**Kick-off: four-plane roller wire straightener**

Our customers feed wire from coils into cutting and forming machines. The coil's curve and twist spoil their parts. We need a roller wire straightener that works in four planes, to stand between the payoff and the machine. We expect to sell 40 a year, built to order.

**Work**
- Steel wire of 3 to 6.35 mm (1/4 in), yield strength up to 600 MPa.
- The customer's machine pulls the wire. It can spare 2 kN for the straightener, and there is no power at this station.
- Each roller is set on its own, across the wire, over at least 10 mm. A setter does this with a hand wrench against the full wire load, with no more than 10 N m, and the setting must hold while the line runs.
- Indoors, with wire dust and drawing lubricant on everything.

**Fit**
- No more than 1,500 mm along the line and 160 kg in all.
- No single lift over 30 kg during building or repair.
- The rollers of any one plane come off with hand tools while the rest stays on the machine.
- The host has one bracket with a vertical face, parallel to the wire and 111 mm behind it. Its top edge is 100 mm below the wire line. It has two 1/2-13 bolts 177.8 mm apart and two 3/8 in dowels 101.6 mm apart, on one level line 131.4 mm below the wire and about one midpoint. The space underneath is open.
- Inch threads and stock hardware. The host provides the guards.

**Cost**
- Factory cost of no more than 9,000 dollars each. Processes and suppliers are open.

**Design reasoning**

**What the wire does to a roller**

The worst wire is 6.35 mm at 600 MPa. Its plastic moment is d³/6 × yield = 256/6 × 600 = 25.6 N m. Staggered rollers bend it to and fro. With 38.1 mm along the wire from one roller to the next, the force on an inner roller is 4 × 25.6 / 0.0381 = 2.7 kN. This load sizes the roller mounting.

The rollers idle, so their friction comes out of the 2 kN pull. Suppose all 20 inner rollers carry the full 2.7 kN. Plain bushes of 20 mm bore at a friction of 0.1 would then cost 20 × 2.7 × 0.1 × 10/22.5 = 2.4 kN before any wire is bent. I therefore buy V-grooved, sealed double-row ball bearings in the 5204 size, 20 × 47 × 20.6 mm. A 90 degree groove centres every wire in the range on two flanks.

**Four planes from one bracket**

Four banks of rollers follow each other on one line. Separate feet for each are out, because the host offers a single bracket. Turning each bank 45 degrees from the last would need three slanted joints. Instead, two banks sit on adjacent faces of a square bar, which gives 90 degrees directly. A second, identical pair is turned 45 degrees by one adaptor, so only one seat in the product is slanted.

**Seven rollers to a bank**

Seven rollers, four against three, give five bends: the first yield the wire and the later ones taper off. Five rollers leave only three bends, which I judge too few for a coil whose curve varies. Nine would add eight stations of 38.1 mm, for 1,664 mm overall, and would take a bank from 26 to about 32 kg. Both break the brief. With seven, the length is 1,359 mm.

**Setting a roller and holding it**

An eccentric axle needs 5 mm of throw for 10 mm of travel. Holding 2.7 kN on it takes 13.5 N m, over the limit. So each roller rides on its own sliding plate, pinched between two opposed 3/8-16 screws. One turn moves it 1.59 mm. Thread and tip friction at 0.15 give about 2,700 × (0.25 + 0.75 + 0.40) mm = 3.8 N m. The second screw returns the plate, locks it and removes backlash, so no spring is needed.

The screws are 38.1 mm long in a 25.4 mm wall, which leaves 12.7 mm of travel. The 133.35 mm plate has the same 12.7 mm in its 146.05 mm pocket. From contact with the largest wire, a roller goes 9.1 mm in and 3.6 mm out. Fully out, its rim clears that wire by 1.7 mm for threading. Fully in, opposed rollers still miss each other by 2.3 mm.

**Pocket, plates and caps**

Dovetail slides with gibs would mean 28 fitted pairs, which the cost aim cannot carry. Plain ground bars, 38.05 × 18.95 mm, lie side by side in one pocket and guide each other. They slide on two ledges, and two 6.35 mm cap strips stop them lifting, with 0.05 mm of clearance.

The wire acts 20.25 mm above the screws, so it tips a plate with 55 N m. Over the plate's length that is 0.41 kN on a cap. At the ends of travel a cap still overlaps the plate by 2.9 mm.

The plates are 42CrMo4, bought pre-hardened, because screw tips press on their ends at every setting. Housings, caps, bars and adaptor are plain C45, blackened, which serves the cost aim.

**Clamping a roller to its plate**

A 3/8-16 axle screw at 65 N m gives 65 / (0.2 × 0.0095) = 34 kN. That holds 3.4 kN sideways on oily faces (friction 0.10) and 5.1 kN on clean ones (0.15), against 2.7 kN. The faces are degreased at assembly, but lubricant can creep back. With 25% scatter in the tightening, 34 × 0.75 × 0.10 = 2.6 kN then falls short.

A sleeve fills the bearing's bore. It is 0.05 mm shorter than the inner ring, so the upper washer clamps the ring first and then lands on the sleeve. I estimate 12 kN on the ring and 820 MPa in the washer, which is hardened to a yield of about 1,250 MPa. Both figures are still to be tested. A 0.5 mm lower washer keeps the turning outer ring off the plate.

**Keeping one wire line**

Each seat has a low lip, and its piece is pushed against it. A bank can therefore go back on the line without dowels. Bought ceramic guides of 7.5 mm bore stand at both ends of each pair. They keep the centre of any wire in the range within the groove's mouth, so closing rollers pick it up. Each guide is held by a nylon-tipped set screw in a groove round its body.

**The cranked adaptor**

The adaptor hangs by its back face, which leaves the screws in its underside within reach. It is cranked in plan to pass the adjusting screws of both pairs. Its neck is 29 mm wide and 58 mm high, and I estimate less than 75 MPa there at 2 kN of pull, to be tested.

The bracket bolts sit 119 mm from the middle of the assembly. Weight and pull give (1.37 × 119 + 2 × 131) / 178 = 2.4 kN of shear on each as a couple, and about 3.2 kN with their direct shares. Dowels back up the friction.

**Making 40 sets a year**

There are 160 housings a year, too few to repay a casting pattern. Each is milled in one piece from plate, so pocket, cap seats and guide lugs need no joints. The price is a block of over 38 kg for a 17 kg housing. The pocket needs round corner reliefs.

Bars, caps and adaptor are milled from bar. The 1,120 plates are milled, tapped and ground on width and thickness. Sleeves and upper washers are turned and ground; lower washers are laser-cut from hardened strip. One pattern each of housing, plate, cap and bar serves everywhere. Rollers, guides and screws are bought.

**Building it in liftable pieces**

1. Lay seven plates in a housing with their holes alternating, screw on the caps and check that each plate slides.
2. Start the adjusting screws. Stack lower washer, sleeve, roller and upper washer on each plate, and tighten the axle screw.
3. Fit the guide and its set screw.
4. Hang the adaptor (12 kg) on the bracket and bolt on a bare bar (11 kg).
5. Add its two banks (26 kg each) by hoist, two screws apiece. Repeat for the second pair.

**Against the brief**

- *Wire range:* met by calculation. A 3 mm wire uses 2.4 mm of inward travel and leaves at least 5.7 mm for bending; it yields from about 0.5 mm.
- *Curve and twist:* not shown. The buyer must name a straightness, and sample coils must be run against it.
- *Pull of 2 kN:* to be tested; I estimate 1.5 kN.
- *Travel of 10 mm:* met. It is 12.7 mm, or 10.7 mm if both screws are 1 mm short and stop on their heads.
- *Wrench torque of 10 N m:* met by calculation, about 4 N m.
- *Setting holds while running:* to be tested.
- *Length:* met, 1,359 mm of 1,500.
- *Mass:* met by calculation, about 140 kg of 160.
- *Lift:* met in assembly and repair, 26 kg of 30. A housing's raw block, over 38 kg, needs a hoist and misses the limit if that covers machining. The buyer must say; separate lugs would cut it to 23 kg.
- *One plane removable:* met; its rollers come off by their axle screws, and a whole bank by two screws with a hoist.
- *Bracket and inch hardware:* met: 1/2-13 threads 177.8 mm and dowel holes 101.6 mm apart, 131.4 mm below the wire, in a face 111 mm behind it.
- *Dust and lubricant:* to be tested. Only the bearing seals keep dust out, and the closed pocket collects it. Its floor needs clean-out holes, which the model lacks.
- *Cost:* not costed. Quotes and shop hours must be added up against the 9,000 dollars. Repeated parts, plain steel and bought rollers serve it.

Some weak spots remain. The cap clearance needs the pocket's depth held to 0.02 mm. Grooves lie in one plane only if a bank's rollers come from one lot. Countersunk housing screws centre themselves and can pull a housing off its lip, so it must be held there while they are tightened. On oily faces the axle clamp has only a quarter in hand, and scatter uses it up. This stays open: the sleeve must reach into a counterbore in the plate and bear the load in shear. There are no lifting eyes, and that one I can't accept: a 26 kg bank overhangs its seat and drops if it is let go before its screws hold. Before release each housing must get tapped holes for lifting eyes, so that a hoist carries the bank until both screws are tight. The model doesn't have these holes yet.

design.py (build123d, millimetres) builds the pieces and their assembly, and ends with product, the parts list, where each made piece names the folder of its shop programs. Its other words: bodies: what moves as one, the first standing still; joints: a tree, each at 0 in the pose drawn; followers: pushed along until they touch; order: each copy with the way it comes from, and how far; show: about six seconds of the product at work; stands: false if it is held, hung or bolted down; mounted: what a wall, door or bench holds; prop: only held or worked on; pushed: stays until it is moved on; part_of: the larger machine; yearly: how many are made in a year; spec: the ratings, loads, sizes and flows of such a product.

FILE: design.py
"""Four-plane roller wire straightener: four banks of seven grooved rollers on one wire line."""
from math import degrees, radians, sin, tan

from build123d import *

IN = 25.4

# Inch threads: major diameter, pitch
UNF_1_4 = (IN / 4, IN / 28)
UNC_5_16 = (5 / 16 * IN, IN / 18)
UNC_3_8 = (3 / 8 * IN, IN / 16)
UNC_1_2 = (IN / 2, IN / 13)
SINK_ANGLE = 82  # the seat of an ASME B18.3 countersunk head
DRILL_POINT = 140

# Roller: a grooved double-row ball bearing with the sizes of a 5204
ROLLER_D, ROLLER_BORE, ROLLER_W, ROLLER_EDGE = 47, 20, 20.6, 1
INNER_RING_D, RING_GAP = 26.5, 0.2
SEAL_D, SEAL_DEPTH = 42.5, 0.5  # the seals lie below the faces
GROOVE_ANGLE, GROOVE_DEPTH, GROOVE_RIM = 90, 3.2, 0.2  # its mouth is as wide as the largest wire
WIRE_D, WIRE_IN, WIRE_OUT = IN / 4, 90, 42  # the wire, and its ends beyond the banks
ROLLER_FORCE, WIRE_PULL = 2700, 1500  # newtons, with the largest wire at 600 MPa

# Axle
WASHER_D, WASHER_T, WASHER_EDGE = IN, 4, 0.5
WASHER_HOLE = 10.6  # clears the fillet under the axle screw's head
SHIM_T, SHIM_HOLE = 0.5, 10  # lower washer
SLEEVE_D = ROLLER_BORE - 0.02  # slides into the 5204 bore
SLEEVE_L = ROLLER_W - 0.05  # ground to suit the ring: the upper washer clamps the ring, then lands on the sleeve
SLEEVE_BORE, SLEEVE_EDGE = UNC_3_8[0] + 0.03, 0.5
AXLE_L = 1.5 * IN  # tightened to 65 N m: its 34 kN hold 5.1 kN sideways on degreased faces, 3.4 kN on oily ones

# Housing
BANK_L, BANK_W, BANK_H = 13.25 * IN, 7.75 * IN, 44
PLATES, PITCH, PLAY = 7, 1.5 * IN, 0.05
WALL = IN
POCKET_L, POCKET_W, POCKET_DEPTH = PLATES * PITCH + PLAY, BANK_W - 2 * WALL, 19
CORNER_R = 8  # reliefs that clear the plates' corners
RECESS_W, RECESS_DEPTH = 105, 1  # leaves two ledges for the plates
LUG_T, LUG_W, LUG_H, LUG_CHAMFER = 16.5, 2.375 * IN, 73, 3
SHOULDER_W, SHOULDER_H = 4.5 * IN, 54
FLOOR_Z = BANK_H - POCKET_DEPTH
ADJUSTER_Z, ADJUSTER_L = BANK_H - POCKET_DEPTH / 2, 1.5 * IN
ADJUSTER_NECK = IN / 4  # the most that an IFI-115 screw of this length has without thread
RUNOUT_D, RUNOUT_DEPTH = 9.8, ADJUSTER_NECK + 1  # takes that neck
PLATE_XS = [(i - (PLATES - 1) / 2) * PITCH for i in range(PLATES)]
LUG_XS = [-(BANK_L - LUG_T) / 2, (BANK_L - LUG_T) / 2]
FOOT_SPAN, FOOT_Y = 11.5 * IN, 74.5  # the screws from the bar
FOOT_XS = [-FOOT_SPAN / 2, FOOT_SPAN / 2]
FOOT_THREAD = 20

# Roller plate
PLATE_L, PLATE_W, PLATE_T = 5.25 * IN, PITCH - PLAY, POCKET_DEPTH - PLAY
AXLE_OFFSET = 22  # from the plate's middle
PLATE_TOP = FLOOR_Z + PLATE_T
WIRE_Z = PLATE_TOP + SHIM_T + ROLLER_W / 2
AXLE_Y = ROLLER_D / 2 - GROOVE_DEPTH + WIRE_D / 2 / sin(radians(GROOVE_ANGLE / 2))  # both flanks touch
PLATE_Y = AXLE_Y - AXLE_OFFSET
TRAVEL_IN = (POCKET_W - PLATE_L) / 2 + PLATE_Y
TRAVEL_OUT = (POCKET_W - PLATE_L) / 2 - PLATE_Y

# Cap strip
CAP_GAP = 0.3  # to the lugs' shoulders
CAP_W, CAP_T = (BANK_W - SHOULDER_W) / 2 - CAP_GAP, IN / 4
CAP_Y = (BANK_W - CAP_W) / 2
CAP_SCREW_XS, CAP_SCREW_Y = [-5.25 * IN, -49, 49, 5.25 * IN], 3.25 * IN
CAP_HOLE, CAP_SINK, CAP_SCREW_L = 8.8, 16.7, 0.75 * IN
CAP_THREAD = 16

# Ceramic guide and its seat
SEAT_D, COLLAR_SEAT_D, COLLAR_T = 17, 22, 3
SEAT_LEAD = 1  # leads the wire's end into a seat that has no guide
GUIDE_D, COLLAR_D, GUIDE_MOUTH = SEAT_D - 0.2, COLLAR_SEAT_D - 0.4, 3.5
GUIDE_BORE = 7.5  # keeps the wire within the mouths of the open rollers' grooves
GUIDE_L, SET_SCREW_L = 13.5, 0.375 * IN
TIP_D, TIP_L = IN / 8, IN / 16  # the set screw's nylon tip
NECK_D, NECK_W = GUIDE_D - 2, TIP_D + 0.4  # the tip stands in this groove, and holds the guide both ways

# Connector bar
BAR_L, BAR_W, BAR_LIP = 2 * BANK_L, 1.875 * IN, 2.5
BANK_GAP, PAIR_GAP = IN / 8, IN / 4
BANK_X = (BANK_L + BANK_GAP) / 2  # a bank's middle, from the bar's
BAR_BACK = WIRE_Z + BAR_W  # the bar's back faces, from the wire
BAR_HOLE_XS = [side * BANK_X + x for side in (-1, 1) for x in FOOT_XS]
BOLT_HOLE, BOLT_SINK, BOLT_BORE, BOLT_BORE_DEPTH = 13.5, 23.8, 21, 13  # for ASME B18.3 screws of 1/2 in
BOLT_END, BOLT_SPAN = 1.75 * IN, 5.5 * IN
BOLT_XS = [BAR_L / 2 - BOLT_END - BOLT_SPAN, BAR_L / 2 - BOLT_END]
BOLT_Y = WIRE_Z + BAR_W / 2
HOUSING_SCREW_L, LONG_BOLT_L = 2.5 * IN, 3.25 * IN
BOLT_THREADED = 1.5 * IN  # of a 1/2 in socket screw
SHORT_BOLT_L, SHORT_BOLT_THREAD = 2.25 * IN, 27  # stays inside the adaptor

# Adaptor
TWIST = 45
PAIR_X = BANK_X + (BANK_L + PAIR_GAP) / 2  # a bar's middle, from the adaptor's
ADAPTOR_L, ADAPTOR_H, ADAPTOR_LIP = 17.875 * IN, 58, 4
FRONT_Y, WAIST_Y, BACK_Y = -15.5, 55.5, 111  # from the wire
RIDGE_Y = BAR_BACK * tan(radians(TWIST / 2))  # where the two seats' planes meet
STEP_X, STEP_R = -IN / 2, IN / 2
# The back face hangs on the host machine's bracket, so that the screws in the underside stay within reach
MOUNT_X, MOUNT_Z = sum(BOLT_XS) / 2 - PAIR_X, ADAPTOR_H / 2  # midway between the first bar's screws
MOUNT_SPAN, MOUNT_THREAD = 7 * IN, 20  # 1/2-13 UNC for the host's two bolts
DOWEL_SPAN, DOWEL_D, DOWEL_DEPTH = 4 * IN, 3 / 8 * IN, 16  # reamed for the host's two ASME B18.8.2 dowels
WIRE_HEIGHT = ADAPTOR_H + BAR_BACK
LENGTH = 2 * (PAIR_X + BANK_X) + BANK_L
WIRE_L = WIRE_IN + LENGTH + WIRE_OUT

BASE = (Align.CENTER, Align.CENTER, Align.MIN)
HANG = (Align.CENTER, Align.CENTER, Align.MAX)
TAP_DRILL = {UNF_1_4: 5.5, UNC_5_16: 6.6, UNC_3_8: 8, UNC_1_2: 10.8}


def drilled_depth(thread, depth):
    """Full-diameter depth of the tap drill under a blind thread."""
    return depth + 2.5 * thread[1]


def blind_thread(thread, depth):
    """The room that a blind tapped hole takes, down from z = 0."""
    major, core, floor = thread[0] / 2, TAP_DRILL[thread] / 2, drilled_depth(thread, depth)
    point = core / tan(radians(DRILL_POINT / 2))
    with BuildPart(mode=Mode.PRIVATE) as hole:
        with BuildSketch(Plane.XZ):
            Polygon((0, 0), (0, -floor - point), (core, -floor), (core, -depth), (major, -depth), (major, 0), align=None)
        revolve(axis=Axis.Z)
    return hole.part


def make_housing():
    """Origin: middle of the underside; the wire runs along x."""
    with BuildPart() as housing:
        Box(BANK_L, BANK_W, BANK_H, align=BASE)
        # End lugs
        with BuildSketch(*[Plane.YZ.offset(x) for x in LUG_XS]) as lug:
            Rectangle(SHOULDER_W, SHOULDER_H, align=(Align.CENTER, Align.MIN))
            Rectangle(LUG_W, LUG_H, align=(Align.CENTER, Align.MIN))
            steps = lug.vertices().group_by(Axis.Y)
            chamfer(steps[-1] + steps[-2].filter_by(lambda v: abs(v.X) > LUG_W / 2 + 1), LUG_CHAMFER)
        extrude(amount=LUG_T / 2, both=True)
        # Pocket, corner reliefs and floor recess
        with BuildSketch(Plane.XY.offset(BANK_H)):
            Rectangle(POCKET_L, POCKET_W)
            with GridLocations(0, POCKET_W - 2 * CORNER_R, 1, 2):
                SlotCenterToCenter(POCKET_L, 2 * CORNER_R)
        extrude(amount=-POCKET_DEPTH, mode=Mode.SUBTRACT)
        with BuildSketch(Plane.XY.offset(FLOOR_Z)):
            RectangleRounded(POCKET_L, RECESS_W, CORNER_R)
        extrude(amount=-RECESS_DEPTH, mode=Mode.SUBTRACT)
        # Threads for the adjusting screws, the caps and the bar
        with Locations(*[Location((x, side * BANK_W / 2, ADJUSTER_Z), (-side * 90, 0, 0)) for x in PLATE_XS for side in (-1, 1)]):
            CounterBoreHole(UNC_3_8[0] / 2, RUNOUT_D / 2, RUNOUT_DEPTH, WALL)
        with Locations(*[(x, side * CAP_SCREW_Y, BANK_H) for x in CAP_SCREW_XS for side in (-1, 1)]):
            add(blind_thread(UNC_5_16, CAP_THREAD), mode=Mode.SUBTRACT)
        with Locations(*[Location((x, FOOT_Y, 0), (180, 0, 0)) for x in FOOT_XS]):
            add(blind_thread(UNC_1_2, FOOT_THREAD), mode=Mode.SUBTRACT)
        # Guide seats and their set screws
        with Locations(*[Location((side * BANK_L / 2, 0, WIRE_Z), (0, side * 90, 0)) for side in (-1, 1)]):
            CounterBoreHole(SEAT_D / 2, COLLAR_SEAT_D / 2, COLLAR_T, LUG_T)
            with Locations((0, 0, -COLLAR_T)):
                Cone(SEAT_D / 2, SEAT_D / 2 + SEAT_LEAD, SEAT_LEAD, align=HANG, mode=Mode.SUBTRACT)
        with Locations(*[(x, 0, LUG_H) for x in LUG_XS]):
            Hole(UNF_1_4[0] / 2, LUG_H - WIRE_Z)
    return housing.part


def make_roller_plate():
    """Origin: middle of the underside; it slides along y."""
    with BuildPart() as plate:
        Box(PLATE_W, PLATE_L, PLATE_T, align=BASE)
        with Locations((0, -AXLE_OFFSET, PLATE_T)):
            Hole(UNC_3_8[0] / 2)
    return plate.part


def make_cap_strip():
    """Origin: middle of the underside; +y is the outer edge."""
    with BuildPart() as cap:
        Box(BANK_L, CAP_W, CAP_T, align=BASE)
        with Locations(*[(x, CAP_SCREW_Y - CAP_Y, CAP_T) for x in CAP_SCREW_XS]):
            CounterSinkHole(CAP_HOLE / 2, CAP_SINK / 2, counter_sink_angle=SINK_ANGLE)
    return cap.part


def make_sleeve():
    with BuildPart() as sleeve:
        Cylinder(SLEEVE_D / 2, SLEEVE_L, align=BASE)
        chamfer(sleeve.edges().filter_by(GeomType.CIRCLE), SLEEVE_EDGE)
        Hole(SLEEVE_BORE / 2)
    return sleeve.part


def make_upper_washer():
    with BuildPart() as washer:
        Cylinder(WASHER_D / 2, WASHER_T, align=BASE)
        chamfer(washer.edges().filter_by(GeomType.CIRCLE), WASHER_EDGE)
        Hole(WASHER_HOLE / 2)
    return washer.part


def make_lower_washer():
    with BuildPart() as washer:
        Cylinder(WASHER_D / 2, SHIM_T, align=BASE)
        Hole(SHIM_HOLE / 2)
    return washer.part


def make_connector_bar():
    """Origin: on the wire line, over the bar's middle; the seats face +z and -y."""
    with BuildPart() as bar:
        with BuildSketch(Plane.YZ):
            with Locations((BAR_BACK, -BAR_BACK)):
                corner = (Align.MAX, Align.MIN)
                Rectangle(BAR_W, BAR_W, align=corner)
                Rectangle(BAR_BACK - BANK_W / 2, BAR_W + BAR_LIP, align=corner)
                Rectangle(BAR_W + BAR_LIP, BAR_BACK - BANK_W / 2, align=corner)
        extrude(amount=BAR_L / 2, both=True)
        # Housing screws: either seat takes a bank on either half
        with Locations(*[Location((x, FOOT_Y, -BAR_BACK), (180, 0, 0)) for x in BAR_HOLE_XS],
                       *[Location((x, BAR_BACK, -FOOT_Y), (-90, 0, 0)) for x in BAR_HOLE_XS]):
            CounterSinkHole(BOLT_HOLE / 2, BOLT_SINK / 2, BAR_W, SINK_ANGLE)
        # Adaptor screws: counterbored at the entry, tapped at the exit
        with Locations(*[Location((-x, WIRE_Z, -BOLT_Y), (90, 0, 0)) for x in BOLT_XS]):
            CounterBoreHole(BOLT_HOLE / 2, BOLT_BORE / 2, BOLT_BORE_DEPTH, BAR_W)
        with Locations(*[(x, BOLT_Y, -WIRE_Z) for x in BOLT_XS]):
            Hole(UNC_1_2[0] / 2, BAR_W)
    return bar.part


def make_adaptor():
    """Origin: on the wire line, between the two pairs."""
    end = ADAPTOR_L / 2
    slant = Plane.XY.rotated((TWIST, 0, 0)).offset(-BAR_BACK)  # the second seat
    with BuildPart() as adaptor:
        with BuildSketch(Plane.XY.offset(-WIRE_HEIGHT)) as plan:
            Polygon((-end, RIDGE_Y), (STEP_X, RIDGE_Y), (STEP_X, FRONT_Y), (end, FRONT_Y),
                    (end, WAIST_Y), (0, WAIST_Y), (0, BACK_Y), (-end, BACK_Y), align=None)
            fillet(plan.vertices().filter_by(lambda v: abs(v.X) < end - 1 and FRONT_Y + 1 < v.Y < BACK_Y - 1), STEP_R)
        extrude(amount=ADAPTOR_H + ADAPTOR_LIP)
        # Level seat and slanted seat, each with its lip
        with BuildSketch(Plane.XY.offset(-BAR_BACK)):
            with Locations((0, BAR_BACK)):
                Rectangle(ADAPTOR_L, 2 * BAR_BACK, align=(Align.CENTER, Align.MAX))
        extrude(amount=ADAPTOR_LIP, mode=Mode.SUBTRACT)
        with BuildSketch(slant):
            Rectangle(ADAPTOR_L, 2 * BAR_BACK)
        extrude(amount=ADAPTOR_LIP, mode=Mode.SUBTRACT)
        split(bisect_by=slant.offset(ADAPTOR_LIP), keep=Keep.BOTTOM)
        # Screws to the first bar and from the second bar
        with Locations(*[Location((x - PAIR_X, BOLT_Y, -WIRE_HEIGHT), (180, 0, 0)) for x in BOLT_XS]):
            CounterBoreHole(BOLT_HOLE / 2, BOLT_BORE / 2, BOLT_BORE_DEPTH, ADAPTOR_H)
        with Locations(*[slant.location * Pos(PAIR_X - x, -BOLT_Y) for x in BOLT_XS]):
            add(blind_thread(UNC_1_2, SHORT_BOLT_THREAD), mode=Mode.SUBTRACT)
        # Bolts and dowels of the host machine
        with Locations(Location((MOUNT_X, BACK_Y, MOUNT_Z - WIRE_HEIGHT), (-90, 0, 0))):
            with GridLocations(MOUNT_SPAN, 0, 2, 1):
                add(blind_thread(UNC_1_2, MOUNT_THREAD), mode=Mode.SUBTRACT)
            with GridLocations(DOWEL_SPAN, 0, 2, 1):
                Hole(DOWEL_D / 2, DOWEL_DEPTH)
    return adaptor.part


# Bought pieces

def make_roller():
    """The grooved outer ring with its two seals."""
    flank = GROOVE_DEPTH * tan(radians(GROOVE_ANGLE / 2))
    with BuildPart() as ring:
        with BuildSketch(Plane.XZ) as section:
            Rectangle(ROLLER_D / 2, ROLLER_W, align=(Align.MIN, Align.CENTER))
            Polygon((ROLLER_D / 2 - GROOVE_DEPTH, 0), (ROLLER_D / 2, -flank), (ROLLER_D / 2, flank), align=None, mode=Mode.SUBTRACT)
            chamfer(section.vertices().group_by(Axis.X)[-1].sort_by(Axis.Y)[1:3], GROOVE_RIM)
        revolve(axis=Axis.Z)
        chamfer(ring.faces().filter_by(Plane.XY).edges(), ROLLER_EDGE)
        Hole(INNER_RING_D / 2 + RING_GAP)
        with Locations((0, 0, ROLLER_W / 2), (0, 0, -ROLLER_W / 2)):
            Cylinder(SEAL_D / 2, 2 * SEAL_DEPTH, mode=Mode.SUBTRACT)
    return ring.part


def make_inner_ring():
    with BuildPart() as ring:
        Cylinder(INNER_RING_D / 2, ROLLER_W)
        Hole(ROLLER_BORE / 2)
    return ring.part


def make_wire_guide():
    """Origin: the collar's outer face; the body points to -z."""
    with BuildPart() as guide:
        Cylinder(COLLAR_D / 2, COLLAR_T, align=HANG)
        Cylinder(GUIDE_D / 2, GUIDE_L, align=HANG)
        with BuildSketch(Plane.XZ), Locations((GUIDE_D / 2, -LUG_T / 2)):
            Rectangle(GUIDE_D - NECK_D, NECK_W)
        revolve(axis=Axis.Z, mode=Mode.SUBTRACT)
        Hole(GUIDE_BORE / 2)
        fillet(guide.edges().filter_by(GeomType.CIRCLE).group_by(SortBy.RADIUS)[0], GUIDE_MOUTH)
    return guide.part


def shank(thread, length):
    """A screw's shank with its chamfered tip, down from z = 0."""
    with BuildPart(mode=Mode.PRIVATE) as rod:
        Cylinder(thread[0] / 2, length, align=HANG)
        chamfer(rod.edges().sort_by(Axis.Z)[0], thread[1] / 2)
    return rod.part


def hex_socket(key, depth):
    with BuildPart(mode=Mode.PRIVATE) as socket:
        with BuildSketch():
            RegularPolygon(key / 2, 6, major_radius=False)
        extrude(amount=-depth)
    return socket.part


def make_socket_screw(thread, length, key):
    d = thread[0]
    with BuildPart() as screw:
        Cylinder(1.5 * d / 2, d, align=BASE)
        chamfer(screw.edges().sort_by(Axis.Z)[-1], d / 12)
        add(shank(thread, length))
        with Locations((0, 0, d)):
            add(hex_socket(key, d / 2), mode=Mode.SUBTRACT)
    return screw.part


def cone_height(thread, head):
    return (head - thread[0]) / 2 / tan(radians(SINK_ANGLE / 2))


def make_countersunk_screw(thread, length, head, key):
    d = thread[0]
    with BuildPart() as screw:
        Cone(d / 2, head / 2, cone_height(thread, head), align=HANG)
        add(shank(thread, length))
        add(hex_socket(key, d / 3), mode=Mode.SUBTRACT)
    return screw.part


def make_set_screw():
    with BuildPart() as screw:
        add(shank(UNF_1_4, SET_SCREW_L))
        Cylinder(TIP_D / 2, SET_SCREW_L + TIP_L, align=HANG)  # the nylon tip, in one with the steel
        add(hex_socket(IN / 8, IN / 8), mode=Mode.SUBTRACT)
    return screw.part


def make_adjusting_screw():
    """12-point flange screw for a 3/8 in socket."""
    d = UNC_3_8[0]
    with BuildPart() as screw:
        Cylinder(1.5 * d / 2, d / 3, align=BASE)
        with Locations((0, 0, d / 3)):
            Cone(1.5 * d / 2, d / 2, d / 7, align=BASE)
        with BuildSketch():
            for turn in (0, 30):
                RegularPolygon(d / 2, 6, major_radius=False, rotation=turn)
        extrude(amount=d)
        with BuildSketch(Plane.XZ):  # the points are chamfered down to a round top
            Polygon((0.45 * d, d), (d, 0.7 * d), (d, d), align=None)
        revolve(axis=Axis.Z, mode=Mode.SUBTRACT)
        add(shank(UNC_3_8, ADJUSTER_L))
    return screw.part


def make_wire():
    with BuildPart() as wire:
        Cylinder(WIRE_D / 2, WIRE_L, align=BASE)
    return wire.part


# Places. A pair's origin lies on the wire line, a bank's under the middle of its housing.
LINE = Pos(0, 0, WIRE_HEIGHT)
PAIRS = [LINE * Pos(-PAIR_X), LINE * Pos(PAIR_X) * Rot(-TWIST, 0, 0)]
BANKS = [pair * Pos(side * BANK_X) * Rot(angle, 0, 0) * Pos(0, 0, -WIRE_Z)
         for pair in PAIRS for side, angle in ((-1, 0), (1, 90))]
HOUSINGS = [bank * Rot(0, 0, 180 * (i % 2)) for i, bank in enumerate(BANKS)]  # a pair's second lies end for end
STATIONS = [bank * Pos(x) * Rot(0, 0, 180 * (i % 2)) for bank in BANKS for i, x in enumerate(PLATE_XS)]  # roller at -y
AXLES = [station * Pos(0, -AXLE_Y, WIRE_Z) for station in STATIONS]
ADJUSTERS = [station * Pos(0, -PLATE_Y, ADJUSTER_Z) * Rot(turn, 0, 0) * Pos(0, 0, PLATE_L / 2 + ADJUSTER_L)
             for station in STATIONS for turn in (90, -90)]  # behind the roller, then opposite
CAPS = [bank * Rot(0, 0, turn) for bank in BANKS for turn in (0, 180)]
GUIDES = [housing * Pos(-BANK_L / 2, 0, WIRE_Z) * Rot(0, -90, 0) for housing in HOUSINGS]  # at both ends of each pair
HOUSING_SCREWS = [housing * Location((x, FOOT_Y, -BAR_W), (180, 0, 0)) for housing in HOUSINGS for x in FOOT_XS]
LONG_BOLTS = [PAIRS[0] * Location((x, BOLT_Y, BOLT_BORE_DEPTH - WIRE_HEIGHT), (180, 0, 0)) for x in BOLT_XS]
SHORT_BOLTS = [PAIRS[1] * Location((-x, WIRE_Z + BOLT_BORE_DEPTH, -BOLT_Y), (90, 0, 0)) for x in BOLT_XS]

if __name__ == "__main__":
    housing, plate, cap, bar = make_housing(), make_roller_plate(), make_cap_strip(), make_connector_bar()
    sleeve, upper_washer, lower_washer = make_sleeve(), make_upper_washer(), make_lower_washer()
    roller, inner_ring, guide = make_roller(), make_inner_ring(), make_wire_guide()
    adjusting_screw, set_screw = make_adjusting_screw(), make_set_screw()
    axle_screw = make_socket_screw(UNC_3_8, AXLE_L, 5 / 16 * IN)
    long_bolt = make_socket_screw(UNC_1_2, LONG_BOLT_L, 3 / 8 * IN)
    short_bolt = make_socket_screw(UNC_1_2, SHORT_BOLT_L, 3 / 8 * IN)
    cap_screw = make_countersunk_screw(UNC_5_16, CAP_SCREW_L, CAP_SINK, 3 / 16 * IN)
    housing_screw = make_countersunk_screw(UNC_1_2, HOUSING_SCREW_L, BOLT_SINK, 5 / 16 * IN)
    assembly = Compound(children=[
        LINE * make_adaptor(),  # Adaptor-1
        *[at * bar for at in PAIRS],  # Connector bar
        *[at * housing for at in HOUSINGS],  # Housing
        *[at * Pos(0, -PLATE_Y, FLOOR_Z) * plate for at in STATIONS],  # Roller plate
        *[at * Pos(0, CAP_Y, BANK_H) * cap for at in CAPS],  # Cap strip
        *[at * Pos(x, CAP_SCREW_Y, BANK_H + CAP_T) * cap_screw for at in CAPS for x in CAP_SCREW_XS],  # Cap screw
        *[at * adjusting_screw for at in ADJUSTERS],  # Adjusting screw
        *[at * Pos(0, 0, -ROLLER_W / 2 - SHIM_T) * lower_washer for at in AXLES],  # Lower washer
        *[at * Pos(0, 0, -ROLLER_W / 2) * sleeve for at in AXLES],  # Sleeve
        *[at * inner_ring for at in AXLES],  # Inner ring
        *[at * roller for at in AXLES],  # Roller
        *[at * Pos(0, 0, ROLLER_W / 2) * upper_washer for at in AXLES],  # Upper washer
        *[at * Pos(0, 0, ROLLER_W / 2 + WASHER_T) * axle_screw for at in AXLES],  # Axle screw
        *[at * guide for at in GUIDES],  # Wire guide
        *[at * Pos(LUG_XS[0], 0, WIRE_Z + NECK_D / 2 + TIP_L + SET_SCREW_L) * set_screw for at in HOUSINGS],  # Set screw
        *[at * housing_screw for at in HOUSING_SCREWS],  # Housing screw
        *[at * long_bolt for at in LONG_BOLTS],  # Long adaptor screw
        *[at * short_bolt for at in SHORT_BOLTS],  # Short adaptor screw
        GUIDES[0] * Pos(0, 0, WIRE_IN - WIRE_L) * make_wire(),  # Wire-1
    ])


def made(folder, material, finish):
    return {"folder": folder, "material": material, "finish": finish}


def screw(name, thread, length, start=0):
    return {"bought": name, "material": "alloy steel 42CrMo4", "finish": "blackened steel",
            "threads": [{"male": True, "d": thread[0], "pitch": thread[1], "from": [0, 0, -start], "to": [0, 0, -length]}]}


def way(place, direction=(0, 0, 1)):
    """A direction of a place, in the product's frame."""
    return list((place * Pos(direction)).position - place.position)


def put(name, numbers, direction, travel):
    return {"put": [f"{name}-{n}" for n in numbers], "from": direction, "travel": travel}


def share(each, b):
    """Numbers of the copies that belong to bank or plate b, counted from 0, which has so many each."""
    return range(b * each + 1, (b + 1) * each + 1)


def bank_steps(b):
    up, stations = way(BANKS[b]), share(PLATES, b)
    return {"group": f"bank {b + 1}", "steps": [
        {"put": [f"Housing-{b + 1}"]},
        *[put("Roller plate", [n], up, 50) for n in stations],
        put("Cap strip", share(2, b), up, 30),
        put("Cap screw", share(8, b), up, 30),
        *[put("Adjusting screw", [n], way(ADJUSTERS[n - 1]), 45) for n in share(2 * PLATES, b)],
        put("Lower washer", stations, up, 30),
        put("Sleeve", stations, up, 30),
        *[{"put": [f"Inner ring-{n}", f"Roller-{n}"], "from": up, "travel": 30} for n in stations],
        put("Upper washer", stations, up, 30),
        put("Axle screw", stations, up, 45),
        put("Wire guide", [b + 1], way(GUIDES[b]), 20),
        put("Set screw", [b + 1], up, 15)]}


def pair_steps(p, seat, bolt, place):
    """The bare bar goes on the adaptor first, then one bank at a time: no lift is over 27 kg."""
    steps = [put("Connector bar", [p + 1], seat, 60), put(bolt, [1, 2], way(place), 90)]
    for b in (2 * p, 2 * p + 1):
        steps += [bank_steps(b), {"put": [f"@bank {b + 1}"], "from": way(BANKS[b]), "travel": 200},
                  put("Housing screw", share(2, b), way(HOUSING_SCREWS[2 * b]), 70)]
    return steps


# Each plate is pinched between two screws. The setter, behind the roller, pushes it toward the wire once the
# locker is backed off; its thread locks itself and bears the wire's force. The locker pushes the plate back, and
# clamps it on the setter's tip. The pocket's walls are the stops; a screw at its shortest stops 1 mm sooner, on its head.
LEAD = UNC_3_8[1]
TURN_IN, TURN_OUT = 360 * TRAVEL_IN / LEAD, 360 * TRAVEL_OUT / LEAD
NUMBERS, PUSHED = range(1, len(STATIONS) + 1), 1
bodies = {"frame": ["Adaptor-1"], "wire": ["Wire-1"]}
joints = [{"name": "feed", "type": "slide", "on": "frame", "moves": "wire", "at": list(LINE.position),
           "axis": [1, 0, 0], "range": [0, WIRE_L], "loose": True}]
for n, station, axle in zip(NUMBERS, STATIONS, AXLES):
    slide, setter, locker = f"Roller plate-{n}", f"Adjusting screw-{2 * n - 1}", f"Adjusting screw-{2 * n}"
    walls = f"Housing-{(n - 1) // PLATES + 1}"
    bodies[f"plate {n}"] = [slide] + [f"{name}-{n}" for name in ("Lower washer", "Sleeve", "Inner ring", "Upper washer", "Axle screw")]
    bodies[f"roller {n}"], bodies[f"setter {n}"], bodies[f"locker {n}"] = [f"Roller-{n}"], [setter], [locker]
    across = {"on": "frame", "at": list((station * Pos(0, 0, ADJUSTER_Z)).position), "axis": way(station, (0, 1, 0))}
    turning = {"type": "screw", "pitch": LEAD, "range": [-TURN_OUT, TURN_IN], **across}
    locker_back, setter_back = {f"lock {n}": TURN_IN}, {f"set {n}": -TURN_OUT}
    plate_in, plate_out = ({}, {}) if n == PUSHED else ({f"slide {n}": TRAVEL_IN}, {f"slide {n}": -TRAVEL_OUT})
    joints += [
        {"name": f"slide {n}", "type": "slide", "moves": f"plate {n}", "range": [-TRAVEL_OUT, TRAVEL_IN], **across,
         "after": locker_back | setter_back, "holds_by": [setter, walls]},
        {"name": f"set {n}", "moves": f"setter {n}", "after": locker_back | plate_in, **turning},
        {"name": f"lock {n}", "moves": f"locker {n}", "after": setter_back | plate_out, **turning},
        {"name": f"spin {n}", "type": "hinge", "on": f"plate {n}", "moves": f"roller {n}", "at": list(axle.position), "axis": way(axle)}]


def setting(turns):
    """Every plate, moved toward the wire by so many turns of its two screws."""
    amounts = {"set": 360 * turns, "lock": 360 * turns, "slide": LEAD * turns}
    return {"move": {f"{joint} {n}": amount for n in NUMBERS for joint, amount in amounts.items()}, "seconds": 1}


PULL = WIRE_IN + BANK_L / 2 + PLATE_XS[0] - WIRE_D
SPIN = degrees(PULL / (AXLE_Y - WIRE_D / 2 * sin(radians(GROOVE_ANGLE / 2))))
show = [setting(-1.5), setting(0),
        {"move": {"feed": PULL, **{f"spin {n}": SPIN if (n - 1) % PLATES % 2 else -SPIN for n in NUMBERS}}, "seconds": 4, "steady": True}]

ROLLER = {"bought": "V-groove straightening roller, sealed double-row ball bearing 20 x 47 x 20.6",
          "material": "bearing steel 100Cr6", "finish": "steel"}
product = {
    "name": "Four-plane roller wire straightener",
    "yearly": 40,
    "part_of": "wire feeding and forming machine",
    "stands": False,
    "mounted": ["Adaptor-1"],
    "pieces": {
        "Adaptor": made("adaptor", "steel C45", "blackened steel"),
        "Connector bar": made("connector_bar", "steel C45", "blackened steel"),
        "Housing": made("housing", "steel C45", "blackened steel"),
        "Roller plate": made("roller_plate", "alloy steel 42CrMo4", "steel"),
        "Cap strip": made("cap_strip", "steel C45", "blackened steel"),
        "Sleeve": made("sleeve", "steel C45", "steel"),
        "Upper washer": made("upper_washer", "steel C45", "steel"),
        "Lower washer": made("lower_washer", "spring steel", "steel"),
        "Roller": ROLLER,
        "Inner ring": ROLLER,
        "Wire guide": {"bought": f"flanged and grooved ceramic wire guide, bore {GUIDE_BORE}",
                       "material": "alumina ceramic", "finish": "white ceramic", "grams": 10},
        "Adjusting screw": screw("12-point flange screw 3/8-16 x 1-1/2", UNC_3_8, ADJUSTER_L, ADJUSTER_NECK),
        "Axle screw": screw("socket head cap screw 3/8-16 x 1-1/2", UNC_3_8, AXLE_L),
        "Cap screw": screw("countersunk socket screw 5/16-18 x 3/4", UNC_5_16, CAP_SCREW_L, cone_height(UNC_5_16, CAP_SINK)),
        "Set screw": screw("nylon-tip socket set screw 1/4-28 x 3/8", UNF_1_4, SET_SCREW_L),
        "Housing screw": screw("countersunk socket screw 1/2-13 x 2-1/2", UNC_1_2, HOUSING_SCREW_L, cone_height(UNC_1_2, BOLT_SINK)),
        "Long adaptor screw": screw("socket head cap screw 1/2-13 x 3-1/4", UNC_1_2, LONG_BOLT_L, LONG_BOLT_L - BOLT_THREADED),
        "Short adaptor screw": screw("socket head cap screw 1/2-13 x 2-1/4", UNC_1_2, SHORT_BOLT_L, SHORT_BOLT_L - BOLT_THREADED),
        "Wire": {"bought": "steel wire 1/4 in", "material": "steel C45", "finish": "steel", "prop": True},
    },
    "bodies": bodies,
    "joints": joints,
    "followers": [{"joint": f"slide {PUSHED}", "between": [f"Roller plate-{PUSHED}", f"Adjusting screw-{n}"], "pushed": True}
                  for n in share(2, PUSHED - 1)],
    "order": [
        {"put": ["Adaptor-1"]},
        *pair_steps(0, way(BANKS[0]), "Long adaptor screw", LONG_BOLTS[0]),
        *pair_steps(1, way(BANKS[3]), "Short adaptor screw", SHORT_BOLTS[0]),
        put("Wire", [1], [-1, 0, 0], WIRE_L)],
    "show": show,
    "spec": {"size": [LENGTH, None, None], "grams": 140000, "mates": [["Adaptor-1", "1/2-13"]],
             "work": [{"drive": f"set {PUSHED}", "by": "hand", "out": f"slide {PUSHED}", "travel": TRAVEL_IN, "newtons": ROLLER_FORCE}],
             # The five inner rollers of each bank bear such forces in turn, and the pull is shared by all four banks
             "loads": [{"on": "Roller-3", "newtons": ROLLER_FORCE, "way": [0, -1, 0]},
                       {"on": "Roller-4", "newtons": ROLLER_FORCE, "way": [0, 1, 0]},
                       {"on": "Housing-4", "newtons": WIRE_PULL, "way": [1, 0, 0]}]},
}
